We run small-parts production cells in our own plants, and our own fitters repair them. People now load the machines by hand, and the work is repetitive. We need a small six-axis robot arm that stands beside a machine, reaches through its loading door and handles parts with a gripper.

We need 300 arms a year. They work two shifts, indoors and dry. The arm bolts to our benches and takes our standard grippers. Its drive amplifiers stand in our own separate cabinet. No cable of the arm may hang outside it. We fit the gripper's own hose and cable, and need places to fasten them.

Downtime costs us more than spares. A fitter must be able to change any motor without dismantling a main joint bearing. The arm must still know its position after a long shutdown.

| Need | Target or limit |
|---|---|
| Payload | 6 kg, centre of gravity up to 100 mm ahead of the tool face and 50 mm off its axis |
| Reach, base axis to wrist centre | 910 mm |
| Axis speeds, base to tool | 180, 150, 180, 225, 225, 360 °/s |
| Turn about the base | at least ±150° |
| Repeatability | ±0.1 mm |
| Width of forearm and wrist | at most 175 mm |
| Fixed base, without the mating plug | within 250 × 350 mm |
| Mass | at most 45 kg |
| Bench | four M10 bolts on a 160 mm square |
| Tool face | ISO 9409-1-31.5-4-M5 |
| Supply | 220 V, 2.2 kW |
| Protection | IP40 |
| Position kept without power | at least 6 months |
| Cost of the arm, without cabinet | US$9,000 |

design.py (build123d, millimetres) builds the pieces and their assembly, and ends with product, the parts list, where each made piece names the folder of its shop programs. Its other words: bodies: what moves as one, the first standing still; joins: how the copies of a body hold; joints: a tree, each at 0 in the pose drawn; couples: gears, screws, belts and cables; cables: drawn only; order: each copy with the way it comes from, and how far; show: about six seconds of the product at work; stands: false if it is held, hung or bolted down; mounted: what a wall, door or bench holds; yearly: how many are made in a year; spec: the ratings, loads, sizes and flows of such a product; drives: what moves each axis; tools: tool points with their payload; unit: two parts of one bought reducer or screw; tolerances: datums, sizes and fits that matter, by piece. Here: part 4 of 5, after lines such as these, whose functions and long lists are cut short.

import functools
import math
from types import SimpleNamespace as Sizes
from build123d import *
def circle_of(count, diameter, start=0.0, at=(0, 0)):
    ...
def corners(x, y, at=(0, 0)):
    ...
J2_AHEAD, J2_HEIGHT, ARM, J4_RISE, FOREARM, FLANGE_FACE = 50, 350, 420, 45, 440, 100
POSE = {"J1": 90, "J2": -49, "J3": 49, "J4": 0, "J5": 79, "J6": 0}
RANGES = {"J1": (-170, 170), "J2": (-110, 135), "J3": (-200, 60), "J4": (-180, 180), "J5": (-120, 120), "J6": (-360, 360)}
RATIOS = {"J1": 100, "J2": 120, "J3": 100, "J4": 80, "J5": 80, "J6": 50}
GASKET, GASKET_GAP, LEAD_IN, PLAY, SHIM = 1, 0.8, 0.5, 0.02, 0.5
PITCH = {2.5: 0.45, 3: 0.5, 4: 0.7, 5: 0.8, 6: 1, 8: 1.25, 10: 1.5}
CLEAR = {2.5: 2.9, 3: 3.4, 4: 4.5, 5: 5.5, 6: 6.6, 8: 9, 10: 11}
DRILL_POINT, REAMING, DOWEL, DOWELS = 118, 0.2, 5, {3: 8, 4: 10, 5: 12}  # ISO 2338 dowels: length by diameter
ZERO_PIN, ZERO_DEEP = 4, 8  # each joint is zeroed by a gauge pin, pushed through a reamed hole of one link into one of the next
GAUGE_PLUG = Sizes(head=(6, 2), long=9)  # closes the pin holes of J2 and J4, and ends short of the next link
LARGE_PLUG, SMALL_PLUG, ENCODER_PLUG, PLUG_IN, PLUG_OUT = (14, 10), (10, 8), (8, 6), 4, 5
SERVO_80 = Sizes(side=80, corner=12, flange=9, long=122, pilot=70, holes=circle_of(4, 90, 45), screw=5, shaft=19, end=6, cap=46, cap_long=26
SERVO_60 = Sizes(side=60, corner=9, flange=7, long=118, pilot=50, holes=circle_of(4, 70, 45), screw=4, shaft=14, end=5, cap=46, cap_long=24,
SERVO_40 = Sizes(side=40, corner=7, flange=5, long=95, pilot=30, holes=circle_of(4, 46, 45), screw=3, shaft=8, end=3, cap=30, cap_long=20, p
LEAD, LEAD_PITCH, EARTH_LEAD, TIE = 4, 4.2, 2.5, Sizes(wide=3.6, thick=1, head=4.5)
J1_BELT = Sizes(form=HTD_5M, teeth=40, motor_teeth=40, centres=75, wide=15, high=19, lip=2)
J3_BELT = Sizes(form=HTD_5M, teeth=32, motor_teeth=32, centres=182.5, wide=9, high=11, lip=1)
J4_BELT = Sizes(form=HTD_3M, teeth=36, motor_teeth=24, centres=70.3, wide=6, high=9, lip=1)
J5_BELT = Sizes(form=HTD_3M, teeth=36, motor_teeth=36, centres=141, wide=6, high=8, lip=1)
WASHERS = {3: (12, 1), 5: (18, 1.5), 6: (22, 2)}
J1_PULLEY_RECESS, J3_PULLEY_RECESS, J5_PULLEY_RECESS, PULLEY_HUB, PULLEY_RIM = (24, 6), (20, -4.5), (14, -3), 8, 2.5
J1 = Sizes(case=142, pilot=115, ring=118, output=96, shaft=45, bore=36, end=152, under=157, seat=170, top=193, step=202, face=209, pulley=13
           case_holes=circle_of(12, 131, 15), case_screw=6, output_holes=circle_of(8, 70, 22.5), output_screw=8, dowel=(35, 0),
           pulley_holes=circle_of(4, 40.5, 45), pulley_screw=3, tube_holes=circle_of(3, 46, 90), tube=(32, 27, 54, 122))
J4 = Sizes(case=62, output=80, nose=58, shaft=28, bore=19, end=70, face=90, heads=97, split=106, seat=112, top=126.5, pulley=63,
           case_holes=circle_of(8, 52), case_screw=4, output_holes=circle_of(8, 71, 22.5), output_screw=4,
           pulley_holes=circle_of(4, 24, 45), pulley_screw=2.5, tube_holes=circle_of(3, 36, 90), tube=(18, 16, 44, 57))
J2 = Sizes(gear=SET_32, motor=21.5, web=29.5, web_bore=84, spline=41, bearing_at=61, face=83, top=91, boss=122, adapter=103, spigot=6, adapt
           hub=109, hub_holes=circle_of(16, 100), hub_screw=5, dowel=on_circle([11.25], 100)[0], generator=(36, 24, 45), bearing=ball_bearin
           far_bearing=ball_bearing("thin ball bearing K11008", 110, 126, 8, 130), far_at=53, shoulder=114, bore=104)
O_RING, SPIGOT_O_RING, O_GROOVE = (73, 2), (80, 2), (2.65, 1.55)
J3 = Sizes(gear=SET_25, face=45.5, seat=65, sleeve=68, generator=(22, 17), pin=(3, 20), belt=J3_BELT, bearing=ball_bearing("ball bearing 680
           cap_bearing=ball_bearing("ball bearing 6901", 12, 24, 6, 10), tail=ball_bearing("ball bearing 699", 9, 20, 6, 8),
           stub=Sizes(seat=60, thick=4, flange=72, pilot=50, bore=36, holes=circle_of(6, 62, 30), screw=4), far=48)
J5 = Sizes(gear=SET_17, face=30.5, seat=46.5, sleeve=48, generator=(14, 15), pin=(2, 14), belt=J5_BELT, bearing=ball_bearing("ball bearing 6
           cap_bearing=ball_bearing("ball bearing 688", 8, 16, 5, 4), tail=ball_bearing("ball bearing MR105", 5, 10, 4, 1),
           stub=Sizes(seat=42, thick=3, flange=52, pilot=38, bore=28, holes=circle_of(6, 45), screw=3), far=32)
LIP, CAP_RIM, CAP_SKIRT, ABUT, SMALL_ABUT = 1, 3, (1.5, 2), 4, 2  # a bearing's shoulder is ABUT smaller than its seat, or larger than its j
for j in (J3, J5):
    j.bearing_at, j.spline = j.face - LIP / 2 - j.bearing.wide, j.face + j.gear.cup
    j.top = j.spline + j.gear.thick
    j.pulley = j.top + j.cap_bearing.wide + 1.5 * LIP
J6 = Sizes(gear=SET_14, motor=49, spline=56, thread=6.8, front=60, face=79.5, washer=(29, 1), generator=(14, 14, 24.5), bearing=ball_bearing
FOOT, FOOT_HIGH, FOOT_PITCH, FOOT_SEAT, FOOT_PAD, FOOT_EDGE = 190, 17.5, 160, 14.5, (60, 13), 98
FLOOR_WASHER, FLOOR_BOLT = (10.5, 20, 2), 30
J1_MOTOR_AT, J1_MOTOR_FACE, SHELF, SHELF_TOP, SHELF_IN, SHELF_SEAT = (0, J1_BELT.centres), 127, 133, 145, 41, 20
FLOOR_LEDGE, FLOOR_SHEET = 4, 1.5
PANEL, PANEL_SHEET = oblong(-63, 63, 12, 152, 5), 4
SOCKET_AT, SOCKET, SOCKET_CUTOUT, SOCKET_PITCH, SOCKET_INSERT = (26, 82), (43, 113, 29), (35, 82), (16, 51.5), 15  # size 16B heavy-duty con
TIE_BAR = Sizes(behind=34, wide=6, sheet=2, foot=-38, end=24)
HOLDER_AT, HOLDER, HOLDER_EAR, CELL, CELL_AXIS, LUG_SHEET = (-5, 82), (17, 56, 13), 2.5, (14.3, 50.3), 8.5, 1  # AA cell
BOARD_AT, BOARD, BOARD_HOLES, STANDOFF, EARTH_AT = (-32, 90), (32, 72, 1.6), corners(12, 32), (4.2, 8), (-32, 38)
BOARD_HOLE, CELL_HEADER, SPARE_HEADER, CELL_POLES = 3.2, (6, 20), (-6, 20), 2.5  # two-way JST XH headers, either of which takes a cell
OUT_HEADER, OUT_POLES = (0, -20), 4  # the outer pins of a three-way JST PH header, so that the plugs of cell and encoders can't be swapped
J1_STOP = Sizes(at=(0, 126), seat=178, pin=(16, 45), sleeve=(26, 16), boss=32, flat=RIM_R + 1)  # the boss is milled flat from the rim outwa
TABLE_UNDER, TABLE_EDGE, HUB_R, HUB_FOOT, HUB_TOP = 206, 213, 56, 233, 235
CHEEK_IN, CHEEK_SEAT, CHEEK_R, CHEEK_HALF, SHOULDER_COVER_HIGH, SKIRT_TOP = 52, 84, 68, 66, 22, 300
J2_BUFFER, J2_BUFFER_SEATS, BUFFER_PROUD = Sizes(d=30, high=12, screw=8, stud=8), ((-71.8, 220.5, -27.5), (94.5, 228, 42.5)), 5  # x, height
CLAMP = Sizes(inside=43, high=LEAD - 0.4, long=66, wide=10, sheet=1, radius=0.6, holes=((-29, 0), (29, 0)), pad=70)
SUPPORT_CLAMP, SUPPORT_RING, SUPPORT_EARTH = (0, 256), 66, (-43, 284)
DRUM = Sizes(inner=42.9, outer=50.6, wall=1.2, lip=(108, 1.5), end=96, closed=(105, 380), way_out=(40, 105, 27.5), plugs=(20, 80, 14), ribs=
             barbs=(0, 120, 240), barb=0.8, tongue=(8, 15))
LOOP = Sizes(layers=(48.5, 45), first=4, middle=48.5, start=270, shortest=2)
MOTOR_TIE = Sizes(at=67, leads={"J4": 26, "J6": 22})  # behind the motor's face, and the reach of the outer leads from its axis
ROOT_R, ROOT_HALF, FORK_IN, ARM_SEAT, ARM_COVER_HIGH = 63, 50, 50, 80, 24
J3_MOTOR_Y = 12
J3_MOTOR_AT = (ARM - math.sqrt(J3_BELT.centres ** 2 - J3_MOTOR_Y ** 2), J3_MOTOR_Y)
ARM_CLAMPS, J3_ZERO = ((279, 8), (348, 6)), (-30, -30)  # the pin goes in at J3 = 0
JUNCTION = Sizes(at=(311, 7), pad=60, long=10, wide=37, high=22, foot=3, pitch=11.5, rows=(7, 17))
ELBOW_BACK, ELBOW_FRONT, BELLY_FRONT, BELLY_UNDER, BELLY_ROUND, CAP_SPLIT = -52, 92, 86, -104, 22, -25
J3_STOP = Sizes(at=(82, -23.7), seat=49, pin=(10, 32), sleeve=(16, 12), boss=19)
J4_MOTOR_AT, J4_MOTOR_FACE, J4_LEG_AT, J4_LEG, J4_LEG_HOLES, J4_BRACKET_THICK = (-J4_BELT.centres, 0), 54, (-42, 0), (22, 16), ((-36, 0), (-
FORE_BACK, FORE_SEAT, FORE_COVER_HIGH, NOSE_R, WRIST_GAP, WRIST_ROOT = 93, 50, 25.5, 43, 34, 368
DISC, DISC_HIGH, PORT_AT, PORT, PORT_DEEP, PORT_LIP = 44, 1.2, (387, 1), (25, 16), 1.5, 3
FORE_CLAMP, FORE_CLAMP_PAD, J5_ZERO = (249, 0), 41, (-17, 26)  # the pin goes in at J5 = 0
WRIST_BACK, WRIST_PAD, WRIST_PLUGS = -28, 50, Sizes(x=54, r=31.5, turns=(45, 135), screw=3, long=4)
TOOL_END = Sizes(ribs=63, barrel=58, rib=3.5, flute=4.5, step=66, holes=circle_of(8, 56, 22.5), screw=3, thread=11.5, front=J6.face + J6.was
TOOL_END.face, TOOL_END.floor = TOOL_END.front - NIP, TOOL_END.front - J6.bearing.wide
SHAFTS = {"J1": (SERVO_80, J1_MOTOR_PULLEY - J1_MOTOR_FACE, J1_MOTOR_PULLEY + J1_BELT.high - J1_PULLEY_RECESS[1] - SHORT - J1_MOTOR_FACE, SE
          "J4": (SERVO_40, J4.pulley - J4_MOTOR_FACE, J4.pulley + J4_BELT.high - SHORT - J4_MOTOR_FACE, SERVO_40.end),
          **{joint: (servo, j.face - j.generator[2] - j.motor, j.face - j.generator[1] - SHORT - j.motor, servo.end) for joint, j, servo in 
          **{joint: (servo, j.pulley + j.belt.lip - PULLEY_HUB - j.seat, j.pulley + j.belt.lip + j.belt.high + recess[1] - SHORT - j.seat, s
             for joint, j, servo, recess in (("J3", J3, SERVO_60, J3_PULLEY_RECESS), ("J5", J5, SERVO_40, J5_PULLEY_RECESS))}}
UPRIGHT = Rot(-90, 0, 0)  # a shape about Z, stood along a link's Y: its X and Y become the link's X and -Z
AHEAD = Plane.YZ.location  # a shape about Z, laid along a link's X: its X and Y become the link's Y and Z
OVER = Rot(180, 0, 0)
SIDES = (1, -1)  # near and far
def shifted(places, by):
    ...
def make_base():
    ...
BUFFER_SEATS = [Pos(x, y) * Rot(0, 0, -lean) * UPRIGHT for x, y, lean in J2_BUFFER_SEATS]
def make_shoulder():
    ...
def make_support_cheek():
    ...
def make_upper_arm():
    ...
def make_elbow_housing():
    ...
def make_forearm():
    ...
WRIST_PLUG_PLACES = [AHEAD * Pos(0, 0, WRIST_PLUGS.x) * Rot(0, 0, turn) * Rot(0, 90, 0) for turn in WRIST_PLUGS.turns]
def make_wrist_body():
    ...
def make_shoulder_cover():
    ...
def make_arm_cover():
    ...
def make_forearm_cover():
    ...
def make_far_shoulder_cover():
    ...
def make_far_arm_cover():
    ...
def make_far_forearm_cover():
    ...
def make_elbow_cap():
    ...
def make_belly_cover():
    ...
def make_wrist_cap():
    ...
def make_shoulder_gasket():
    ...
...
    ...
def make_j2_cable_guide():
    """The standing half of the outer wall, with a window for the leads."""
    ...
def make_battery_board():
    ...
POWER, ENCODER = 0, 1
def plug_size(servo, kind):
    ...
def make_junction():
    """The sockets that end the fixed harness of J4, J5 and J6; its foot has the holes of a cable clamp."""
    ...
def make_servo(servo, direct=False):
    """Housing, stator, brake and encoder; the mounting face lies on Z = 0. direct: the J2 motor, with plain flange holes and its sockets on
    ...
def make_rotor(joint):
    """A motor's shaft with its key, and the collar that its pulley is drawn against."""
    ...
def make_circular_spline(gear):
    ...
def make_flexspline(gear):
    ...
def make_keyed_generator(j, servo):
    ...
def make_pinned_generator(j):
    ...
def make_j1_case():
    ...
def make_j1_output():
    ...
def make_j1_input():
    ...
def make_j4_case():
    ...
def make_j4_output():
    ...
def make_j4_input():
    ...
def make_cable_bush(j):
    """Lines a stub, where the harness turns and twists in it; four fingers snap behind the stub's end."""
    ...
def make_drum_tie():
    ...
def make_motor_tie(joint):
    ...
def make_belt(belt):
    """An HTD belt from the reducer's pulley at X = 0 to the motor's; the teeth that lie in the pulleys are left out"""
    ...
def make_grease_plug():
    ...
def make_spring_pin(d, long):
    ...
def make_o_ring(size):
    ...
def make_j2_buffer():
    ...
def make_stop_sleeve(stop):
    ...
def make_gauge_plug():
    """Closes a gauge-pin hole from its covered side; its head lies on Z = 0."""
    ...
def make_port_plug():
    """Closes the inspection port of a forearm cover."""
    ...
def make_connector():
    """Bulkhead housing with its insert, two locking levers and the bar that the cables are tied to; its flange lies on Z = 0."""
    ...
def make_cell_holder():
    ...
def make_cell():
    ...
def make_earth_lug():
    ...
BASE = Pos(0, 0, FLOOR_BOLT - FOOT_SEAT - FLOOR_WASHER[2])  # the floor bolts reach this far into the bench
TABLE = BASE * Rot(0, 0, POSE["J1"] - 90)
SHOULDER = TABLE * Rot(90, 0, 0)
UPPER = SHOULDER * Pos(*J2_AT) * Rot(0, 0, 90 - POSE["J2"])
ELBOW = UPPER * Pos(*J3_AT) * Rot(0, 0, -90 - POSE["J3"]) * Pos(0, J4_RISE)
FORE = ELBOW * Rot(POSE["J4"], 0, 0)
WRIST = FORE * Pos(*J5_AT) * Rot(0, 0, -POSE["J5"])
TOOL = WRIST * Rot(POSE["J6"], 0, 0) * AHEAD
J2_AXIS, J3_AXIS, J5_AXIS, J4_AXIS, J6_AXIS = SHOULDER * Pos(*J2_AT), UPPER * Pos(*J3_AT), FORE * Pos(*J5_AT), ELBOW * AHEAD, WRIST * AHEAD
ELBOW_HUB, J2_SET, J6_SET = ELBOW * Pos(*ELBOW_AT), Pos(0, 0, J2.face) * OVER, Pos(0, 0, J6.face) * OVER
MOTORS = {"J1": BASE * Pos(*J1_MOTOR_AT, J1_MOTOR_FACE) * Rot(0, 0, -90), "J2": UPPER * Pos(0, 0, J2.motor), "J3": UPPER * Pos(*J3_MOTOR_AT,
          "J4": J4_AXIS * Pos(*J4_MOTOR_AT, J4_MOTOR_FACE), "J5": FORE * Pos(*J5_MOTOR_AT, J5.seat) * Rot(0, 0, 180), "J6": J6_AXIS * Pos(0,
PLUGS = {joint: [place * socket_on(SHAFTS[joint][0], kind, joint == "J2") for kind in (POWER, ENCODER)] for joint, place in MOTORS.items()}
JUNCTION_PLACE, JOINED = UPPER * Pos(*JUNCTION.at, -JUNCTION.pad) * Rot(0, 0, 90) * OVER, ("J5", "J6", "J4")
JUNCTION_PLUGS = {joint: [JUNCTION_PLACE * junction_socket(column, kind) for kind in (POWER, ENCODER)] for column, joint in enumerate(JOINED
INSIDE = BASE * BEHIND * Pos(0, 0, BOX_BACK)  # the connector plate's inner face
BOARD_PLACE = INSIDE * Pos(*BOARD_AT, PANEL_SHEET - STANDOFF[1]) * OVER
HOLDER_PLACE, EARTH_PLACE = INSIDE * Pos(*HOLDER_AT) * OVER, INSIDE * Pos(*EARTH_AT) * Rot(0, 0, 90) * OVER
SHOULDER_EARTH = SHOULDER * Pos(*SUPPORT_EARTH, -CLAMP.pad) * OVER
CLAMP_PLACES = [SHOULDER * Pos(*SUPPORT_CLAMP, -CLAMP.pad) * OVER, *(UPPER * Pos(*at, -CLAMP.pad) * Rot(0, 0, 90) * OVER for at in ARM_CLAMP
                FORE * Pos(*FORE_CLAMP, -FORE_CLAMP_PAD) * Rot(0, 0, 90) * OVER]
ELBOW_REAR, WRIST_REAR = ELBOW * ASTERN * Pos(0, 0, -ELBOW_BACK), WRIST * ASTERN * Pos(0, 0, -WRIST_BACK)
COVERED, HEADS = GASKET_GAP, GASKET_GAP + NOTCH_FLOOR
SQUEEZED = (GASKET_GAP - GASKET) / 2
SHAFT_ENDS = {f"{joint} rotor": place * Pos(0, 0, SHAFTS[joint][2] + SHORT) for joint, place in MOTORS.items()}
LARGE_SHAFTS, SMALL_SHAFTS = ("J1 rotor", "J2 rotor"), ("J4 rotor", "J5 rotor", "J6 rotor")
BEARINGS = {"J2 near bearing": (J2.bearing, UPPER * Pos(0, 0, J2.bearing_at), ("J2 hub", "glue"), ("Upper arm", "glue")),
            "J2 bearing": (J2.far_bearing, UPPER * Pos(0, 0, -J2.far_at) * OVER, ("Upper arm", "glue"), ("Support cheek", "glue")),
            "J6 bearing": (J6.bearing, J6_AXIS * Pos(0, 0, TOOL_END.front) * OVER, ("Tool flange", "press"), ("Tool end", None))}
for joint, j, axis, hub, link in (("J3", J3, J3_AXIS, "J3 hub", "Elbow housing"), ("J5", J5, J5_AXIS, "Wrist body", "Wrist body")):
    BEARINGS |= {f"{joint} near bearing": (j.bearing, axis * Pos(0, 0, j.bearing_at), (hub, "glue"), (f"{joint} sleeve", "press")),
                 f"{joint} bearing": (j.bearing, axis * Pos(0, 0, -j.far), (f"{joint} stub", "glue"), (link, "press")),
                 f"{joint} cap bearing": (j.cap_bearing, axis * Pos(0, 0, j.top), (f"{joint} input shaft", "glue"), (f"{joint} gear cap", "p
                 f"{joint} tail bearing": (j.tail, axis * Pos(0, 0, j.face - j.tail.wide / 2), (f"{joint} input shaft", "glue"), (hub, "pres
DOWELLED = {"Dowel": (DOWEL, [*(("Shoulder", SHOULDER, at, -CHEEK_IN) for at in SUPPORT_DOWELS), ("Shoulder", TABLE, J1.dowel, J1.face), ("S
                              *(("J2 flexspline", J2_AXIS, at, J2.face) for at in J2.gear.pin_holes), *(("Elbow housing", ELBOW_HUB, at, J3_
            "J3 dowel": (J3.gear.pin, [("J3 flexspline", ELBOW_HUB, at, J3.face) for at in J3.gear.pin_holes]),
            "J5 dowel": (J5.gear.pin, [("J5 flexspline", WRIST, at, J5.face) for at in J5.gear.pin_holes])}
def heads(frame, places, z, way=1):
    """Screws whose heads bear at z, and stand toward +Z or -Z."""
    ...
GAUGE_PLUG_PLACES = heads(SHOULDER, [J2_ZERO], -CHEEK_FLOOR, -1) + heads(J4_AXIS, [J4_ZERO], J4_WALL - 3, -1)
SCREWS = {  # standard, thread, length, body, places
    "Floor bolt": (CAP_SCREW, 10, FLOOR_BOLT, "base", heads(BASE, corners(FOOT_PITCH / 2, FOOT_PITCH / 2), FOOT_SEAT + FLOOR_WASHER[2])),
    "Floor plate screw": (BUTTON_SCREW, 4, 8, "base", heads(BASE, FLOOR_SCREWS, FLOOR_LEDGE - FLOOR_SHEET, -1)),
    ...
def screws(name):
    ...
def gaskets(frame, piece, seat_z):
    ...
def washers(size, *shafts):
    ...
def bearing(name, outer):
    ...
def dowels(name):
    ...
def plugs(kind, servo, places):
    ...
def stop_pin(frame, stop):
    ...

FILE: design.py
def belt_place(axis, motor_at, belt, z):
    """A belt from a reducer's axis toward its motor, with its middle at z."""
    return axis * Rot(0, 0, math.degrees(math.atan2(motor_at[1], motor_at[0]))) * Pos(0, 0, z - belt.wide / 2)


if __name__ == "__main__":
    clamp, buffer, grease_plug, port_plug = make_cable_clamp(), make_j2_buffer(), make_grease_plug(), make_port_plug()
    standoff, floor_washer, sockets = ring(3, STANDOFF[0], 0, STANDOFF[1]), ring(*FLOOR_WASHER[:2], 0, FLOOR_WASHER[2]), [*PLUGS.values(), *JUNCTION_PLUGS.values()]
    assembly = Compound(children=[
        BASE * make_base(),  # Base-1
        BASE * Pos(0, 0, FLOOR_LEDGE - FLOOR_SHEET) * make_floor_plate(),  # Floor plate-1
        *[BASE * Pos(x, y, FOOT_SEAT) * floor_washer for x, y in corners(FOOT_PITCH / 2, FOOT_PITCH / 2)],  # Floor washer
        INSIDE * make_connector_plate(),  # Connector plate-1
        INSIDE * Pos(*SOCKET_AT, PANEL_SHEET) * make_connector(),  # Connector-1
        *[INSIDE * Pos(x, y, PANEL_SHEET) * OVER * standoff for x, y in shifted(BOARD_HOLES, BOARD_AT)],  # Standoff
        BOARD_PLACE * make_battery_board(),  # Battery board-1
        HOLDER_PLACE * make_cell_holder(),  # Cell holder-1
        HOLDER_PLACE * Pos(0, -CELL[1] / 2, CELL_AXIS) * UPRIGHT * make_cell(),  # Encoder cell-1
        *[place * make_earth_lug() for place in (EARTH_PLACE, SHOULDER_EARTH)],  # Earth lug
        stop_pin(BASE, J1_STOP),  # J1 stop pin-1
        BASE * Pos(*J1_STOP.at, J1_STOP.seat) * make_stop_sleeve(J1_STOP),  # J1 stop buffer-1
        BASE * make_j1_case(),  # J1 reducer case-1
        BASE * make_j1_input(),  # J1 wave generator-1
        TABLE * make_j1_output(),  # J1 reducer output-1
        MOTORS["J1"] * make_servo(SERVO_80),  # J1 motor-1
        MOTORS["J1"] * make_rotor("J1"),  # J1 rotor-1
        BASE * Pos(0, 0, J1_MOTOR_FACE) * make_j1_motor_plate(),  # J1 motor plate-1
        MOTORS["J1"] * Pos(0, 0, SHAFTS["J1"][1]) * make_j1_motor_pulley(),  # J1 motor pulley-1
        BASE * Pos(0, 0, J1.pulley + J1_BELT.high) * OVER * make_j1_input_pulley(),  # J1 input pulley-1
        belt_place(BASE, J1_MOTOR_AT, J1_BELT, J1.pulley + (J1_BELT.high - J1_BELT.lip) / 2) * make_belt(J1_BELT),  # J1 belt-1
        *washers(SERVO_80.end, *LARGE_SHAFTS),  # Large shaft washer
        TABLE * Pos(0, 0, J1.face) * make_j1_cable_tube(),  # J1 cable tube-1
        SHOULDER * make_shoulder(),  # Shoulder-1
        SHOULDER * make_support_cheek(),  # Support cheek-1
        *[place * make_gauge_plug() for place in GAUGE_PLUG_PLACES],  # Gauge hole plug
        *dowels("Dowel"),  # Dowel
        TABLE * Pos(0, 0, HUB_TOP) * make_access_cover(),  # Access cover-1
        *[SHOULDER * place * buffer for place in BUFFER_SEATS],  # J2 stop buffer
        *gaskets(SHOULDER, make_shoulder_gasket(), CHEEK_SEAT),  # Shoulder gasket
        SHOULDER * Pos(0, 0, CHEEK_SEAT + COVERED) * make_shoulder_cover(),  # Shoulder cover-1
        SHOULDER * Pos(0, 0, -CHEEK_SEAT - COVERED) * make_far_shoulder_cover(),  # Far shoulder cover-1
        *[place * clamp for place in CLAMP_PLACES],  # Cable clamp
        UPPER * make_upper_arm(),  # Upper arm-1
        UPPER * J2_SET * make_circular_spline(J2.gear),  # J2 circular spline-1
        J2_AXIS * J2_SET * make_flexspline(J2.gear),  # J2 flexspline-1
        UPPER * J2_SET * make_keyed_generator(J2, SERVO_80),  # J2 wave generator-1
        J2_AXIS * make_j2_hub(),  # J2 hub-1
        UPPER * make_j2_adapter(),  # J2 adapter-1
        UPPER * Pos(0, 0, J2.motor + O_GROOVE[1] / 2) * make_o_ring(O_RING),  # J2 O-ring-1
        UPPER * Pos(0, 0, J2.web + J2.spigot / 2) * make_o_ring(SPIGOT_O_RING),  # J2 spigot O-ring-1
        MOTORS["J2"] * make_servo(SERVO_80, direct=True),  # J2 motor-1
        MOTORS["J2"] * make_rotor("J2"),  # J2 rotor-1
        bearing("J2 near bearing", False),  # J2 near bearing inner ring-1
        bearing("J2 near bearing", True),  # J2 near bearing outer ring-1
        bearing("J2 bearing", False),  # J2 bearing inner ring-1
        bearing("J2 bearing", True),  # J2 bearing outer ring-1
        UPPER * Pos(0, 0, -J2.far_at - J2.far_bearing.wide - SHIM) * ring(J2.far_bearing.outer - 2 * ABUT, J2.far_bearing.outer, 0, SHIM),  # J2 shim-1
        UPPER * make_j2_cable_drum(),  # J2 cable drum-1
        J2_AXIS * make_j2_cable_guide(),  # J2 cable guide-1
        UPPER * Rot(0, 0, DRUM.tie) * Rot(90, 0, 0) * make_drum_tie(),  # J2 cable tie-1
        JUNCTION_PLACE * make_junction(),  # Junction block-1
        *gaskets(UPPER, make_arm_gasket(), ARM_SEAT),  # Arm gasket
        UPPER * Pos(0, 0, ARM_SEAT + COVERED) * make_arm_cover(),  # Arm cover-1
        UPPER * Pos(0, 0, -ARM_SEAT - COVERED) * make_far_arm_cover(),  # Far arm cover-1
        J3_AXIS * make_j3_sleeve(),  # J3 sleeve-1
        J3_AXIS * Pos(0, 0, J3.face) * make_circular_spline(J3.gear),  # J3 circular spline-1
        ELBOW_HUB * Pos(0, 0, J3.face) * make_flexspline(J3.gear),  # J3 flexspline-1
        J3_AXIS * Pos(0, 0, J3.face) * make_pinned_generator(J3),  # J3 wave generator-1
        J3_AXIS * make_j3_gear_cap(),  # J3 gear cap-1
        J3_AXIS * make_j3_input_shaft(),  # J3 input shaft-1
        J3_AXIS * Pos(-J3.pin[1] / 2, 0, pin_station(J3)) * AHEAD * make_spring_pin(*J3.pin),  # J3 cross pin-1
        *dowels("J3 dowel"),  # J3 dowel
        J3_AXIS * make_j3_stub(),  # J3 stub-1
        J3_AXIS * Pos(0, 0, -J3.far - SHIM) * ring(J3.bearing.bore, int(J3.bearing.split), 0, SHIM),  # J3 shim-1
        J3_AXIS * Pos(0, 0, -J3.stub.seat - J3.stub.thick) * OVER * make_cable_bush(J3),  # J3 cable bush-1
        bearing("J3 near bearing", False),  # J3 near bearing inner ring-1
        bearing("J3 near bearing", True),  # J3 near bearing outer ring-1
        bearing("J3 bearing", False),  # J3 bearing inner ring-1
        bearing("J3 bearing", True),  # J3 bearing outer ring-1
        bearing("J3 cap bearing", False),  # J3 cap bearing inner ring-1
        bearing("J3 cap bearing", True),  # J3 cap bearing outer ring-1
        bearing("J3 tail bearing", False),  # J3 tail bearing inner ring-1
        bearing("J3 tail bearing", True),  # J3 tail bearing outer ring-1
        ELBOW_HUB * make_j3_hub(),  # J3 hub-1
        MOTORS["J3"] * make_servo(SERVO_60),  # J3 motor-1
        MOTORS["J3"] * make_rotor("J3"),  # J3 rotor-1
        MOTORS["J3"] * make_j3_motor_plate(),  # J3 motor plate-1

        SHAFT_ENDS["J3 rotor"] * Pos(0, 0, -J3_PULLEY_RECESS[1]) * OVER * make_j3_pulley(),  # J3 pulley-1
        belt_place(J3_AXIS, (J3_MOTOR_AT[0] - ARM, J3_MOTOR_Y), J3_BELT, J3.pulley + (J3_BELT.high + J3_BELT.lip) / 2) * make_belt(J3_BELT),  # J3 belt-1
        *washers(SERVO_60.end, "J3 rotor"),  # J3 shaft washer
        ELBOW * make_elbow_housing(),  # Elbow housing-1
        stop_pin(ELBOW, J3_STOP),  # J3 stop pin-1
        ELBOW * Pos(*J3_STOP.at, J3_STOP.seat) * make_stop_sleeve(J3_STOP),  # J3 stop buffer-1
        ELBOW_REAR * Pos(0, 0, SQUEEZED) * make_elbow_gasket(),  # Elbow gasket-1
        ELBOW_REAR * Pos(0, 0, COVERED) * make_elbow_cap(),  # Elbow cap-1
        ELBOW_REAR * Pos(0, 0, COVERED) * make_belly_cover(),  # Belly cover-1
        J4_AXIS * make_j4_case(),  # J4 reducer case-1
        J4_AXIS * make_j4_input(),  # J4 wave generator-1
        FORE * AHEAD * make_j4_output(),  # J4 reducer output-1
        MOTORS["J4"] * make_servo(SERVO_40),  # J4 motor-1
        MOTORS["J4"] * make_rotor("J4"),  # J4 rotor-1
        MOTORS["J4"] * Pos(0, 0, -MOTOR_TIE.at) * make_motor_tie("J4"),  # J4 cable tie-1
        J4_AXIS * Pos(0, 0, J4_MOTOR_FACE) * make_j4_motor_bracket(),  # J4 motor bracket-1
        MOTORS["J4"] * Pos(0, 0, SHAFTS["J4"][1]) * make_j4_motor_pulley(),  # J4 motor pulley-1
        J4_AXIS * Pos(0, 0, J4.pulley + J4_BELT.high) * OVER * make_j4_input_pulley(),  # J4 input pulley-1
        belt_place(J4_AXIS, J4_MOTOR_AT, J4_BELT, J4.pulley + J4_BELT.high / 2) * make_belt(J4_BELT),  # J4 belt-1
        *washers(SERVO_40.end, *SMALL_SHAFTS),  # Small shaft washer
        FORE * AHEAD * Pos(0, 0, J4.top) * make_j4_cable_tube(),  # J4 cable tube-1
        FORE * make_forearm(),  # Forearm-1
        *gaskets(FORE, make_forearm_gasket(), FORE_SEAT),  # Forearm gasket
        FORE * Pos(0, 0, FORE_SEAT + COVERED) * make_forearm_cover(),  # Forearm cover-1
        FORE * Pos(0, 0, -FORE_SEAT - COVERED) * make_far_forearm_cover(),  # Far forearm cover-1
        *[place * port_plug for way in (1, -1) for place in heads(FORE, [PORT_AT], way * (FORE_SEAT + COVERED + FORE_COVER_HIGH - PORT_DEEP), way)],  # Port plug
        J5_AXIS * make_j5_sleeve(),  # J5 sleeve-1
        J5_AXIS * Pos(0, 0, J5.face) * make_circular_spline(J5.gear),  # J5 circular spline-1
        WRIST * Pos(0, 0, J5.face) * make_flexspline(J5.gear),  # J5 flexspline-1
        J5_AXIS * Pos(0, 0, J5.face) * make_pinned_generator(J5),  # J5 wave generator-1
        J5_AXIS * make_j5_gear_cap(),  # J5 gear cap-1
        J5_AXIS * make_j5_input_shaft(),  # J5 input shaft-1
        J5_AXIS * Pos(-J5.pin[1] / 2, 0, pin_station(J5)) * AHEAD * make_spring_pin(*J5.pin),  # J5 cross pin-1
        *dowels("J5 dowel"),  # J5 dowel
        J5_AXIS * make_j5_stub(),  # J5 stub-1
        J5_AXIS * Pos(0, 0, -J5.far - SHIM) * ring(J5.bearing.bore, int(J5.bearing.split), 0, SHIM),  # J5 shim-1
        J5_AXIS * Pos(0, 0, -J5.stub.seat - J5.stub.thick) * OVER * make_cable_bush(J5),  # J5 cable bush-1
        bearing("J5 near bearing", False),  # J5 near bearing inner ring-1
        bearing("J5 near bearing", True),  # J5 near bearing outer ring-1
        bearing("J5 bearing", False),  # J5 bearing inner ring-1
        bearing("J5 bearing", True),  # J5 bearing outer ring-1
        bearing("J5 cap bearing", False),  # J5 cap bearing inner ring-1
        bearing("J5 cap bearing", True),  # J5 cap bearing outer ring-1
        bearing("J5 tail bearing", False),  # J5 tail bearing inner ring-1
        bearing("J5 tail bearing", True),  # J5 tail bearing outer ring-1
        MOTORS["J5"] * make_servo(SERVO_40),  # J5 motor-1
        MOTORS["J5"] * make_rotor("J5"),  # J5 rotor-1
        MOTORS["J5"] * make_j5_motor_plate(),  # J5 motor plate-1
        SHAFT_ENDS["J5 rotor"] * Pos(0, 0, -J5_PULLEY_RECESS[1]) * OVER * make_small_pulley(),  # Small pulley-1
        belt_place(J5_AXIS, (-J5_BELT.centres, 0), J5_BELT, J5.pulley + (J5_BELT.high + J5_BELT.lip) / 2) * make_belt(J5_BELT),  # J5 belt-1
        WRIST * make_wrist_body(),  # Wrist body-1
        *[WRIST * place * Pos(0, 0, WRIST_PLUGS.r - LEAD_IN) * grease_plug for place in WRIST_PLUG_PLACES],  # Grease plug
        WRIST_REAR * Pos(0, 0, SQUEEZED) * make_wrist_gasket(),  # Wrist gasket-1
        WRIST_REAR * Pos(0, 0, COVERED) * make_wrist_cap(),  # Wrist cap-1
        MOTORS["J6"] * make_servo(SERVO_40),  # J6 motor-1
        MOTORS["J6"] * make_rotor("J6"),  # J6 rotor-1
        MOTORS["J6"] * Pos(0, 0, -MOTOR_TIE.at) * make_motor_tie("J6"),  # J6 cable tie-1
        J6_AXIS * J6_SET * make_circular_spline(J6.gear),  # J6 circular spline-1
        TOOL * J6_SET * make_flexspline(J6.gear),  # J6 flexspline-1
        J6_AXIS * Rot(0, 0, -90) * J6_SET * make_keyed_generator(J6, SERVO_40),  # J6 wave generator-1
        bearing("J6 bearing", False),  # J6 bearing inner ring-1
        bearing("J6 bearing", True),  # J6 bearing outer ring-1
        J6_AXIS * make_tool_end(),  # Tool end-1
        J6_AXIS * Pos(0, 0, TOOL_END.front) * make_bearing_retainer(),  # Bearing retainer-1
        TOOL * Pos(0, 0, J6.face) * make_j6_clamp_washer(),  # J6 clamp washer-1
        TOOL * make_tool_flange(),  # Tool flange-1
        *plugs(POWER, SERVO_80, sockets[:2]),  # Large motor plug
        *plugs(POWER, SERVO_60, sockets[2:]),  # Motor plug
        *plugs(ENCODER, SERVO_60, sockets),  # Encoder plug
        *screws("Floor bolt"),  # Floor bolt
        *screws("Floor plate screw"),  # Floor plate screw
        *screws("Connector plate screw"),  # Connector plate screw
        *screws("Connector screw"),  # Connector screw
        *screws("Earth screw"),  # Earth screw
        *screws("Holder screw"),  # Holder screw
        *screws("Board screw"),  # Board screw
        *screws("J1 case screw"),  # J1 case screw
        *screws("J1 motor screw"),  # J1 motor screw
        *screws("J1 plate screw"),  # J1 plate screw
        *screws("J1 pulley screw, thread lock"),  # J1 pulley screw, thread lock
        *screws("Large shaft screw, thread lock"),  # Large shaft screw, thread lock
        *screws("J1 tube screw"),  # J1 tube screw
        *screws("J1 output screw"),  # J1 output screw
        *screws("Access cover screw"),  # Access cover screw
        *screws("Support screw"),  # Support screw
        *screws("J2 output screw"),  # J2 output screw
        *screws("J2 hub screw"),  # J2 hub screw
        *screws("Cable guide screw"),  # Cable guide screw
        *screws("Shoulder clamp screw"),  # Shoulder clamp screw
        *screws("Shoulder earth screw"),  # Shoulder earth screw
        *screws("Shoulder cover screw"),  # Shoulder cover screw
        *screws("J2 motor screw"),  # J2 motor screw
        *screws("J2 adapter screw"),  # J2 adapter screw
        *screws("J2 case screw"),  # J2 case screw
        *screws("J3 case screw"),  # J3 case screw
        *screws("J3 stub screw"),  # J3 stub screw
        *screws("J3 motor screw"),  # J3 motor screw
        *screws("J3 plate screw"),  # J3 plate screw
        *screws("J3 shaft screw, thread lock"),  # J3 shaft screw, thread lock
        *screws("Junction screw"),  # Junction screw
        *screws("Arm clamp screw"),  # Arm clamp screw
        *screws("Arm cover screw"),  # Arm cover screw
        *screws("J3 output screw"),  # J3 output screw
        *screws("J3 hub screw"),  # J3 hub screw
        *screws("J4 case screw"),  # J4 case screw
        *screws("J4 motor screw"),  # J4 motor screw
        *screws("J4 bracket screw"),  # J4 bracket screw
        *screws("J4 pulley screw, thread lock"),  # J4 pulley screw, thread lock
        *screws("Small shaft screw, thread lock"),  # Small shaft screw, thread lock
        *screws("Elbow cover screw"),  # Elbow cover screw
        *screws("J4 tube screw"),  # J4 tube screw
        *screws("J4 output screw"),  # J4 output screw
        *screws("J5 case screw"),  # J5 case screw
        *screws("J5 stub screw"),  # J5 stub screw
        *screws("J5 motor screw"),  # J5 motor screw
        *screws("J5 plate screw"),  # J5 plate screw
        *screws("Forearm clamp screw"),  # Forearm clamp screw
        *screws("Forearm plug screw"),  # Forearm plug screw
        *screws("Forearm cover screw"),  # Forearm cover screw
        *screws("J5 output screw"),  # J5 output screw
        *screws("J6 motor screw"),  # J6 motor screw
        *screws("J6 case screw"),  # J6 case screw
        *screws("Tool end screw"),  # Tool end screw
        *screws("Wrist cap screw"),  # Wrist cap screw
        *screws("Flange screw"),  # Flange screw
    ])


# ---------------------------------------------------------------- the product

def spot(frame, x=0, y=0, z=0):
    return [round(v, 3) for v in (frame * Pos(x, y, z)).position]


def heading(frame, x=0, y=0, z=1):
    return [round(v, 6) for v in ((frame * Pos(x, y, z)).position - frame.position).normalized()]


def made(material, finish, **more):
    return {"material": material, "finish": finish, **more}


def bought(name, finish, grams, material="steel", threads=(), **more):
    return {"bought": name, "finish": finish, "material": material, "grams": grams, **({"threads": list(threads)} if threads else {}), **more}


def tappings(places, size, z0, z1):
    return [{"male": False, "d": size, "pitch": PITCH[size], "from": [x, y, z0], "to": [x, y, z1]} for x, y in places]


def servo_pieces(joint, rating, grams):
    servo, _, end, screw = SHAFTS[joint]
    name = f"{joint} AC servo motor {rating}, 220 V, 3000 rpm rated and 5000 at most, {servo.side} mm frame, 17-bit absolute encoder"
    return {f"{joint} motor": bought(name, "black paint", round(0.95 * grams), "aluminium", () if joint == "J2" else tappings(servo.holes, servo.screw, 0, -servo.flange)),
            f"{joint} rotor": bought(name, "steel", round(0.05 * grams), threads=tappings([(0, 0)], screw, end, end - 2.5 * screw))}


def reducer_pieces(joint, kind, grams, case=(), output=(), generator=()):
    name = f"{joint} strain wave reducer {kind}, {RATIOS[joint]}:1, with crossed roller bearing and lip seal"
    return {f"{joint} reducer case": bought(name, "steel", grams[0], threads=case), f"{joint} reducer output": bought(name, "steel", grams[1], threads=output),
            f"{joint} wave generator": bought(name, "steel", grams[2], threads=generator)}


def gear_pieces(joint, gear):
    name = f"{joint} strain wave component set size {gear.size}, long cup, high torque, {RATIOS[joint]}:1"
    return {f"{joint} {part}": bought(name, "steel", grams) for part, grams in zip(("circular spline", "flexspline", "wave generator"), gear.grams)}


def bearing_pieces(name, b):
    sold = f"{b.kind} {b.bore} x {b.outer} x {b.wide}, sealed"
    return {f"{name} inner ring": bought(sold, "steel", round(0.3 * b.grams, 1)), f"{name} outer ring": bought(sold, "steel", round(0.7 * b.grams, 1))}


def belt_piece(belt, grams):
    pitch = belt.form.pitch
    step = (belt.teeth - belt.motor_teeth) * pitch / math.tau
    long = 2 * belt.centres + (belt.teeth + belt.motor_teeth) * pitch / 2 + step ** 2 / belt.centres
    return bought(f"timing belt HTD {long:.0f}-{pitch}M-{belt.wide}, {pitch} mm pitch", "black rubber", grams, "rubber")


def each(name, first=1, last=None):
    """The copies of a screw, or those from first to last of any piece."""
    return [f"{name}-{k}" for k in range(first, (last or len(SCREWS[name][4])) + 1)]


def one(*names):
    return [name if name[-1].isdigit() and "-" in name[-3:] else f"{name}-1" for name in names]


def rings(name):
    return f"{name} inner ring", f"{name} outer ring"


# The castings are aged to T6 at the foundry, before they are milled; their steps leave that out
WHITE, CASTING, BAR, GASKET_RUBBER = "#f1f1ee paint", "aluminium A356", "aluminium 6061-T6", "rubber NBR"
MADE = {
    **{name: made(CASTING, WHITE) for name in ("Base", "Shoulder", "Support cheek", "Upper arm", "Elbow housing", "Forearm", "Wrist body", "Shoulder cover", "Far shoulder cover",
                                               "Arm cover", "Far arm cover", "Forearm cover", "Far forearm cover", "Elbow cap", "Belly cover", "Wrist cap")},
    **{name: made(GASKET_RUBBER, "dark grey rubber") for name in ("Shoulder gasket", "Arm gasket", "Forearm gasket", "Elbow gasket", "Wrist gasket")},
    **{name: made("mild steel S235", "zinc steel") for name in ("Connector plate", "J1 motor plate", "J3 motor plate", "J5 motor plate")},
    **{name: made("steel DC01", "zinc steel") for name in ("Floor plate", "Cable clamp")},
    **{name: made("steel DC01", "blackened steel") for name in ("Bearing retainer", "J6 clamp washer")},
    **{name: made(BAR, "aluminium") for name in (*PULLEYS, "J2 adapter", "J4 motor bracket", "J3 gear cap", "J5 gear cap")},
    **{name: made("aluminium 7075-T6", "aluminium") for name in ("J3 input shaft", "J5 input shaft")},
    **{name: made("steel C45", "blackened steel") for name in ("J2 hub", "J3 hub", "J3 sleeve", "J5 sleeve", "J3 stub", "J5 stub", "Tool flange")},
    **{name: made("acetal (POM)", "white plastic") for name in ("J1 cable tube", "J4 cable tube")},
    **{name: made("PA12", "white plastic") for name in ("J2 cable drum", "J2 cable guide")},
    "Access cover": made("aluminium 5052-H32", WHITE), "Tool end": made(BAR, "#141414 paint"), "Battery board": made("FR4", "green plastic")}
BOUGHT = {
    **servo_pieces("J1", "750 W, 2.39 N m, brake 3.2 N m 24 V", 2700), **servo_pieces("J2", "750 W, 2.39 N m, brake 3.2 N m 24 V", 2700),
    **servo_pieces("J3", "400 W, 1.27 N m, brake 1.5 N m 24 V", 1500),
    **{name: piece for joint in ("J4", "J5", "J6") for name, piece in servo_pieces(joint, "100 W, 0.32 N m, brake 0.35 N m 24 V", 650).items()},
    **reducer_pieces("J1", "size 32, hollow shaft", (2300, 2100, 230), output=tappings(J1.output_holes, J1.output_screw, J1.face, J1.face - 14) + tappings(J1.tube_holes, 3, J1.face, J1.face - 6),
                     generator=tappings(J1.pulley_holes, J1.pulley_screw, J1.end, J1.end + 7)),
    **reducer_pieces("J4", "size 17, hollow shaft", (230, 650, 120), case=tappings(J4.case_holes, J4.case_screw, J4.face, J4.face + 9), output=tappings(J4.tube_holes, 3, J4.top, J4.top - 7),
                     generator=tappings(J4.pulley_holes, J4.pulley_screw, J4.end, J4.end + 7)),
    **gear_pieces("J2", J2.gear), **gear_pieces("J3", J3.gear), **gear_pieces("J5", J5.gear), **gear_pieces("J6", J6.gear),
    **{part: piece for name, (sizes, *_) in BEARINGS.items() for part, piece in bearing_pieces(name, sizes).items()},
    **{f"{joint} shim": bought(f"shim ring for a {b.kind}, {SHIM} thick as drawn, chosen in steps of 0.02 for a light preload", "steel", grams)
       for joint, b, grams in (("J2", J2.far_bearing, 6), ("J3", J3.bearing, 1.1), ("J5", J5.bearing, 0.6))},
    "J1 belt": belt_piece(J1_BELT, 21), "J3 belt": belt_piece(J3_BELT, 25), "J4 belt": belt_piece(J4_BELT, 4), "J5 belt": belt_piece(J5_BELT, 6),
    **{name: bought(f"wide washer {CLEAR[size] - 0.2:.1f} x {WASHERS[size][0]} x {WASHERS[size][1]}", "zinc steel", grams)
       for name, size, grams in (("Large shaft washer", 6, 5), ("J3 shaft washer", 5, 3), ("Small shaft washer", 3, 1))},
    "Connector": bought("heavy-duty connector size 16B, 72 contacts 250 V 10 A with earth, keyed, with strain relief bar", "grey paint", 260, "aluminium"),
    "Large motor plug": bought("keyed latching servo power plug, 4 + 2 crimp contacts 250 V 13 A", "black plastic", 5, "PBT"),
    "Motor plug": bought("keyed latching servo power plug, 4 + 2 crimp contacts 250 V 8 A", "black plastic", 3, "PBT"),
    "Encoder plug": bought("keyed latching encoder plug, 6 crimp contacts and screen, 30 V 1 A", "black plastic", 2, "PBT"),
    "Junction block": bought("socket block for three servo power plugs, 250 V 8 A, and three encoder plugs, with barriers", "black plastic", 12, "PBT"),
    **{f"{joint} cable tie": bought(f"cable tie {TIE.wide} x 200", "black plastic", 1, "PA6", flexible=True) for joint in ("J2", "J4", "J6")},
    "Cell holder": bought("AA cell holder with spring clip and leads", "black plastic", 6, "PP"),
    "Encoder cell": bought("primary cell ER14505, AA, 3.6 V 2.6 Ah", "#6a3d9a plastic", 18),
    "Earth lug": bought("earth ring terminal M4 with locking teeth, 1.5 mm2", "tinned copper", 1, "copper"),
    **{f"{joint} stop buffer": bought(f"polyurethane sleeve {stop.pin[0]} x {stop.sleeve[0]} x {stop.sleeve[1]}, 90 Shore A", finish, grams, "polyurethane")
       for joint, stop, finish, grams in (("J1", J1_STOP, "black rubber", 6), ("J3", J3_STOP, "#e8e6df rubber", 2))},
    "J2 stop buffer": bought(f"stop buffer {J2_BUFFER.d} x {J2_BUFFER.high}, polyurethane 90 Shore A on an M{J2_BUFFER.screw} stud", "#e8e6df rubber", 22, "polyurethane",
                             [{"male": True, "d": J2_BUFFER.screw, "pitch": PITCH[J2_BUFFER.screw], "from": [0, 0, 0], "to": [0, 0, -J2_BUFFER.stud]}]),
    **{f"{joint} cable bush": bought(f"nylon snap bush for a {j.stub.bore} mm hole", "black plastic", grams, "PA6") for joint, j, grams in (("J3", J3, 5), ("J5", J5, 3))},
    "Port plug": bought("oval blanking plug 25 x 16", "black rubber", 1, "rubber"),
    "Gauge hole plug": bought(f"push-in plug for a {ZERO_PIN} mm hole, {GAUGE_PLUG.head[0]} mm head, {GAUGE_PLUG.long} mm stem", "black rubber", 0.2, "rubber"),
    **{name: {"bought": f"ORING {size[0]}x{size[1]}", "material": "rubber NBR"} for name, size in (("J2 O-ring", O_RING), ("J2 spigot O-ring", SPIGOT_O_RING))},
    **{name: {"bought": f"ISO2338 {d}x{long}"} for name, (d, long) in (*((name, (d, DOWELS[d])) for name, (d, _) in DOWELLED.items()),
                                                                      ("J1 stop pin", J1_STOP.pin), ("J3 stop pin", J3_STOP.pin))},
    **{f"{joint} cross pin": bought(f"coiled spring pin {j.pin[0]} x {j.pin[1]}, standard duty, ISO 8750", "steel", grams) for joint, j, grams in (("J3", J3, 0.7), ("J5", J5, 0.2))},
    "Standoff": {"bought": f"STANDOFF M3x{STANDOFF[1]}"}, "Floor washer": {"bought": "ISO7089 M10"},
    "Grease plug": {"bought": f"ISO4026 M{WRIST_PLUGS.screw}x{WRIST_PLUGS.long}", "finish": "blackened steel"},
    **{name: {"bought": f"{standard} M{size}x{long}", "finish": "blackened steel" if name in ("Floor bolt", "Tool end screw") else "zinc steel"}
       for name, (standard, size, long, *_) in SCREWS.items()}}

PLUG_PAIRS = list(zip(each("Large motor plug", 1, 2) + each("Motor plug", 1, 7), each("Encoder plug", 1, 9)))
MOTOR_PLUGS, JUNCTION_PAIRS = dict(zip(MOTORS, PLUG_PAIRS)), PLUG_PAIRS[len(MOTORS):]
CARRIERS = {"J1": "base", "J2": "upper arm", "J3": "upper arm", "J4": "elbow", "J5": "forearm", "J6": "wrist"}


def cheek_parts(joint):
    return one(*(f"{joint} {part}" for part in ("sleeve", "circular spline", "gear cap", "stub", "shim", "cable bush", "motor", "motor plate", "belt")))


BODIES = {
    "base": one("Base"),
    "shoulder": one("Shoulder", "Support cheek", "J1 reducer output", "J1 cable tube", "Access cover", "Shoulder cover", "Far shoulder cover", "Cable clamp", "Earth lug-2", "J2 flexspline",
                    "J2 hub", "J2 shim", "J2 cable guide", "Gauge hole plug") + each("J2 stop buffer", 1, 2) + each("Shoulder gasket", 1, 2),
    "upper arm": one("Upper arm", "J2 circular spline", "J2 adapter", "J2 O-ring", "J2 spigot O-ring", "J2 motor", "J2 cable drum", "J2 cable tie", "Junction block", "Arm cover", "Far arm cover")
    + cheek_parts("J3") + each("Arm gasket", 1, 2) + each("Cable clamp", 2, 3) + [copy for pair in JUNCTION_PAIRS for copy in pair],
    "elbow": one("Elbow housing", "J3 flexspline", "J3 hub", "J3 stop pin", "J3 stop buffer", "Elbow gasket", "Elbow cap", "Belly cover", "J4 reducer case", "J4 motor", "J4 motor bracket",
                 "J4 belt", "J4 cable tie", "Gauge hole plug-2"),
    "forearm": one("Forearm", "J4 reducer output", "J4 cable tube", "Forearm cover", "Far forearm cover", "Cable clamp-4") + cheek_parts("J5") + each("Forearm gasket", 1, 2) + each("Port plug", 1, 2),
    "wrist": one("Wrist body", "J5 flexspline", "Wrist gasket", "Wrist cap", "J6 motor", "J6 cable tie", "J6 circular spline", "Tool end", "Bearing retainer") + each("Grease plug", 1, 2),
    "flange": one("Tool flange", "J6 flexspline", "J6 clamp washer"),
    "J1 rotor": one("J1 rotor", "J1 motor pulley", "Large shaft washer"), "J1 input": one("J1 wave generator", "J1 input pulley"),
    "J2 rotor": one("J2 rotor", "J2 wave generator", "Large shaft washer-2"),
    "J3 rotor": one("J3 rotor", "J3 pulley", "J3 shaft washer"), "J3 input": one("J3 input shaft", "J3 wave generator", "J3 cross pin"),
    "J4 rotor": one("J4 rotor", "J4 motor pulley", "Small shaft washer"), "J4 input": one("J4 wave generator", "J4 input pulley"),
    "J5 rotor": one("J5 rotor", "Small pulley", "Small shaft washer-2"), "J5 input": one("J5 input shaft", "J5 wave generator", "J5 cross pin"),
    "J6 rotor": one("J6 rotor", "J6 wave generator", "Small shaft washer-3")}
for name, (*_, body, places) in SCREWS.items():
    for k, copy in enumerate(each(name)):
        BODIES[body if isinstance(body, str) else body[k]].append(copy)
SEATED = [*([*one(part, host), how] for name, (_, _, *seats) in BEARINGS.items() for part, (host, how) in zip(rings(name), seats)),
          *([f"{name}-{k}", *one(host), "press"] for name, (_, seats) in DOWELLED.items() for k, (host, *_) in enumerate(seats, 1))]
for copy, host, _ in SEATED:
    next(copies for copies in BODIES.values() if host in copies).append(copy)
for joint, pair in MOTOR_PLUGS.items():
    BODIES[CARRIERS[joint]] += pair

LINKS = ("base", "shoulder", "upper arm", "elbow", "forearm", "wrist", "flange")
AXES = {"J1": BASE * Pos(0, 0, J1.face), "J2": UPPER * OVER, "J3": J3_AXIS * OVER, "J4": J4_AXIS * Pos(0, 0, ELBOW_FRONT), "J5": J5_AXIS * OVER, "J6": J6_AXIS * Pos(0, 0, J6.face)}
BELTED = {"J1": ("J1 input pulley", "J1 motor pulley"), "J3": ("J3 input shaft", "J3 pulley"), "J4": ("J4 input pulley", "J4 motor pulley"), "J5": ("J5 input shaft", "Small pulley")}
HOUSED = ("J1", "J4")
RATINGS = {"J1": (167, 433, 180), "J2": (200, 459, 150), "J3": (89, 204, 180), "J4": (18, 54, 225), "J5": (18, 54, 225), "J6": (7, 23, 360)}  # N m lasting and at peak, degrees a second


def hinge(name, on, moves, frame, axis, **more):
    return {"name": name, "type": "hinge", "on": on, "moves": moves, "at": spot(frame), "axis": heading(axis), **more}


# ---------------------------------------------------------------- the harness

UP, DOWN, ON, BACK = (0, 0, 1), (0, 0, -1), (1, 0, 0), (-1, 0, 0)
CLAMPED = -CLAMP.pad - CLAMP.high / 2


def lane(body, frame, point, way):
    return [body, spot(frame, *point), heading(frame, *way)]


def abreast(k, count):
    return LEAD_PITCH * (k - (count - 1) / 2)


def in_arm(joint, kind):
    """Where a lead of J4, J5 or J6 lies across the clamps of the upper arm."""
    return abreast(2 * JOINED.index(joint) + 1 - kind, 6)


def into_plug(joint, kind):
    """The plugs of J2, J4 and J6 take their leads from the side, along the motor."""
    (wide, long), low = plug_size(SHAFTS[joint][0], kind), PLUG_OUT - LEAD / 2
    point, way = ((0, wide / 2, low), (0, -1, 0)) if joint == "J2" else ((-long / 2, 0, low), ON) if joint in ("J4", "J6") else ((0, 0, PLUG_OUT), DOWN)
    return lane(CARRIERS[joint], PLUGS[joint][kind], point, way)


def service_loop(z):
    """From a contact of the connector, past its tie bar and the J1 motor, round the front of the barrel; it lets the connector plate come off by a hand's width."""
    return [*(lane("base", INSIDE, (SOCKET_AT[0], z, PANEL_SHEET - deep), DOWN) for deep in (SOCKET_INSERT, TIE_BAR.behind - 2)),
            lane("base", BASE, (-52, 85, z), (-0.2, -1, 0)), lane("base", BASE, (-58, 10, z), (0.1, -1, 0))]


def up_j1(x, y, z):
    """From the service loop at the height z, up the J1 tube."""
    return [*service_loop(z), lane("base", BASE, (x - 26, y - 52, z), ON), lane("base", BASE, (x, y - 26, z + 2), (0, 1, 0.2)), lane("base", BASE, (x, y, J1.tube[3] + 2), UP),
            lane("shoulder", TABLE, (x, y, J1.face), UP)]


def rolling_loop(n):
    """One lead of the band on the J2 drum: a leg that lies still, the bend that rolls half as far as the arm turns, and a leg that is tied to the drum.
    The legs trade length, so nothing is drawn out or twisted."""
    r, radius = LOOP.layers[n % 2], LOOP.middle - LOOP.first - n * LEAD_PITCH / 2
    bend, tie = LOOP.start + LOOP.shortest + (RANGES["J2"][1] - POSE["J2"]) / 2, DRUM.tie + 90 - POSE["J2"]
    still = [("shoulder", LOOP.start + (bend - LOOP.start) * k / 2, 0) for k in range(3)]
    rolling = [("shoulder", bend + math.degrees(radius * math.sin(turn) / r), turn) for turn in (math.pi / 4, math.pi / 2, 3 * math.pi / 4)]
    tied = [("upper arm", bend + (tie - bend) * k / 3, math.pi) for k in range(4)]
    return [lane(body, J2_AXIS * Rot(0, 0, angle), (r, 0, -LOOP.middle - radius * math.cos(turn)), (0, math.cos(turn), math.sin(turn))) for body, angle, turn in still + rolling + tied]


def through_clamp(body, frame, at, y, z=CLAMPED):
    return [lane(body, frame, (at[0] + along, at[1] + y, z), ON) for along in (-CLAMP.wide / 2, CLAMP.wide / 2)]


def fixed_lead(joint, kind):
    """From the connector in the base to the plug of J1, J2 or J3, or to the junction block in the upper arm."""
    k = 2 * ["J1", "J2", "J3", *reversed(JOINED)].index(joint) + kind
    z, n = 48 + LEAD_PITCH * k, k - 2
    if joint == "J1":
        side = 8 * SIDES[kind]
        return [*service_loop(z), lane("base", BASE, (-28, -14 - side, 28 - side / 2), (1, 0, -0.3)), lane("base", BASE, (side, 16, 17), (0, 1, 0)), into_plug(joint, kind)]
    across = abreast(n, 10)
    way = [*up_j1(*circle_of(10, 18, 198)[n // 2 if n % 2 else -1 - n // 2], z), *(lane("shoulder", TABLE, (across, y, 229.5), (0, 1, 0)) for y in (30, CHEEK_IN + 1)),
           *through_clamp("shoulder", SHOULDER * Pos(*SUPPORT_CLAMP) * Rot(0, 0, 90), (0, 0), -across), *rolling_loop(n)]
    if joint == "J2":
        return [*way, into_plug(joint, kind)]
    if joint == "J3":
        return [*way, lane("upper arm", UPPER, (110, 32, 4 * SIDES[kind] - 18), (1, -0.25, -0.2)), into_plug(joint, kind)]
    y = ARM_CLAMPS[0][1] + in_arm(joint, kind)
    return [*way, lane("upper arm", UPPER, (110, y + 20, -30), (1, -0.25, -0.15)), lane("upper arm", UPPER, (186, y, -44), (1, 0, -0.3)), lane("upper arm", UPPER, (208, y, -57), (1, 0, -0.8)),
            lane("upper arm", UPPER, (244, y, CLAMPED), ON), *through_clamp("upper arm", UPPER, ARM_CLAMPS[0], in_arm(joint, kind)),
            lane("upper arm", JUNCTION_PLUGS[joint][kind], (0, 0, -JUNCTION.long), UP)]


def wrist_lead(joint, kind):
    """From its plug in the junction block through J3, under the tie on the J4 motor, and on through J4 and J5."""
    side = in_arm(joint, kind)
    place = {"J5": (3, 2), "J6": (1, 0)}.get(joint)
    y, z = (J4_MOTOR_AT[0] + MOTOR_TIE.leads["J4"], abreast(place[kind], 4)) if place else (J4_MOTOR_AT[0] + MOTOR_TIE.leads["J4"] - LEAD, 6 * SIDES[kind])
    swing, tie = 20 + z, J4_MOTOR_FACE - MOTOR_TIE.at
    way = [lane("upper arm", JUNCTION_PLUGS[joint][kind], (0, 0, PLUG_OUT), UP), *through_clamp("upper arm", UPPER, ARM_CLAMPS[1], side),
           lane("upper arm", UPPER, (ARM - 23, side, -87), ON), lane("upper arm", ELBOW, (z, y + 2, -J3.stub.seat - 2), UP),
           lane("elbow", ELBOW, (tie + 4 + 0.87 * swing, y + 1, -20 - swing / 2), (0.5, 0, 0.87)), lane("elbow", ELBOW, (tie + 4 + 0.87 * swing, y, swing / 2 - 20), (-0.5, 0, 0.87)),
           lane("elbow", ELBOW, (tie + 4, y, z), BACK)]
    if joint == "J4":
        return [*way, into_plug(joint, kind)]
    across, over = -2.2 * SIDES[kind], 2.2 * SIDES[joint == "J6"]
    side = across * (2.9 if joint == "J5" else 1)
    way += [lane("elbow", ELBOW, (-25, y, z), BACK), lane("elbow", ELBOW, (-47, y / 2, z), (0, 1, 0)), lane("elbow", ELBOW, (-25, across, z), ON),
            lane("elbow", ELBOW, (J4.tube[3] - 4, across, over), ON), lane("forearm", FORE, (J4.top + 8, across, over), ON), lane("forearm", FORE, (205, side, -24), (1, 0, -0.7)),
            *through_clamp("forearm", FORE, FORE_CLAMP, side, -FORE_CLAMP_PAD - CLAMP.high / 2)]
    if joint == "J5":
        return [*way, into_plug(joint, kind)]
    beside = -MOTOR_TIE.leads["J6"]
    return [*way, lane("forearm", FORE, (286, side, -52.5), (1, 0, -0.1)), lane("forearm", FORE, (355, side + 14, -55), (1, 0, -0.05)), lane("forearm", FORE, (FOREARM - 18, side - 4, -58), (1, -0.1, 0)),
            lane("wrist", WRIST, (5, -side, -38), UP), lane("wrist", WRIST, (-10, 6 * SIDES[kind], beside), BACK), into_plug(joint, kind)]

def earth_leads():
    """From the connector's two earth terminals to the connector plate and to the shoulder, which has no motor to earth it."""
    return ([lane("base", EARTH_PLACE, (0, 12, 2), (0, 1, 0)), lane("base", INSIDE, (15, 36, -22), (1, 0, -0.3)), lane("base", INSIDE, (SOCKET_AT[0] + 10, 46, PANEL_SHEET - SOCKET_INSERT), UP)],
            [*up_j1(0, 0, 99), lane("shoulder", TABLE, (-4, 16, 233), (-0.3, 1, 0)), lane("shoulder", TABLE, (-14, CHEEK_IN + 5, 233), (-0.3, 1, 0)),
             lane("shoulder", SHOULDER, (-29, 238, -66.5), (-1, 0.4, -0.2)), lane("shoulder", SHOULDER, (SUPPORT_EARTH[0], SUPPORT_CLAMP[1], -CLAMP.pad), (0, 1, -0.2)),
             lane("shoulder", SHOULDER_EARTH, (0, 12, 2), (0, -1, 0))])


def battery_leads(pole):
    """From one pole of the cell to its header, and from the output header to the connector; pin 1 of a header is plus."""
    cell, out = ((x - pole * apart / 2, y) for (x, y), apart in ((CELL_HEADER, CELL_POLES), (OUT_HEADER, OUT_POLES)))
    return ([lane("base", HOLDER_PLACE, (-4, pole * HOLDER[1] / 2, 9), (0, pole, 0.2)), lane("base", HOLDER_PLACE, (-6, pole * HOLDER[1] / 2, 22), (-0.3, -pole, 0.2)),
             lane("base", BOARD_PLACE, (*cell, 14), DOWN), lane("base", BOARD_PLACE, (*cell, BOARD[2]), DOWN)],
            [lane("base", BOARD_PLACE, (*out, BOARD[2]), UP), lane("base", BOARD_PLACE, (*out, 12), UP), lane("base", INSIDE, (-8, 112 - 2 * pole, -30), ON),
             lane("base", INSIDE, (SOCKET_AT[0] - 6, 112 - 2 * pole, PANEL_SHEET - SOCKET_INSERT), UP)])


# ---------------------------------------------------------------- order of assembly

def put(frame, way, travel, *copies):
    """A step: the copies come from the side way of a frame."""
    return {"put": [c for copy in copies for c in (each(copy) if copy in SCREWS else [copy] if copy[0] == "@" else one(copy))], "from": heading(frame, *way), "travel": travel}


def group(name, first, *steps):
    """What is built on the bench, on the first pieces."""
    return {"group": name, "steps": [{"put": one(*first)}, *steps]}


def plugged(place, frame, way, travel, copy):
    """A plug that is brought in from the side way of a frame, and pushed home."""
    return {"put": [copy], "path": [[(PLUG_IN + 1) * v for v in heading(place)], [travel * v for v in heading(frame, *way)]]}


def tied(joint):
    return {"put": one(f"{joint} cable tie"), "in_place": "tied"}


def unit(joint):
    return f"{joint} reducer case", f"{joint} reducer output", f"{joint} wave generator"


def motor_group(joint, carrier, *on_shaft):
    """A motor with its plate, and its pulley if the belt is there before it."""
    place = MOTORS[joint]
    plugs_on = [put(PLUGS[joint][POWER], UP, 15, *MOTOR_PLUGS[joint])] if joint == "J1" else []
    return group(f"{joint} drive", (f"{joint} motor", f"{joint} rotor"), *plugs_on, put(place, UP, 50, carrier), put(place, UP, 30, f"{joint} motor screw"), *(put(place, UP, 40, copy) for copy in on_shaft))


def plugs_in(joint, frame, way, travel):
    return [plugged(place, frame, way, travel, copy) for place, copy in zip(PLUGS[joint], MOTOR_PLUGS[joint])]


def geared(joint, axis, *on_shaft):
    """J3 or J5, once its link lies in the fork: bearings, gear set and input shaft, then motor, belt and plugs."""
    near, far = (lambda *copies, way=way: put(axis, way, 60, *(copy if copy[0] == "@" else f"{joint} {copy}" for copy in copies)) for way in (UP, DOWN))
    return [group(f"{joint} near side", [f"{joint} sleeve"], far(*rings("near bearing"))), near(f"@{joint} near side"),
            group(f"{joint} cup", [f"{joint} flexspline"], near(*each("dowel", 1, 2))), near(f"@{joint} cup"), near("output screw"),
            group(f"{joint} support", [f"{joint} stub"], near("shim"), far("cable bush")), far(f"@{joint} support"), far("stub screw"),
            group(f"{joint} cap", [f"{joint} gear cap"], far(*rings("cap bearing"))),
            group(f"{joint} input", [f"{joint} input shaft"], far(f"@{joint} cap"), far("wave generator"), put(axis, ON, 50, f"{joint} cross pin")),
            near("circular spline"), near(f"@{joint} input"), near("case screw"),
            motor_group(joint, f"{joint} motor plate"), put(axis, UP, 160, f"@{joint} drive"), near("plate screw"), near("belt"), *(put(axis, UP, 40, copy) for copy in on_shaft),
            *plugs_in(joint, axis, DOWN, 50)]
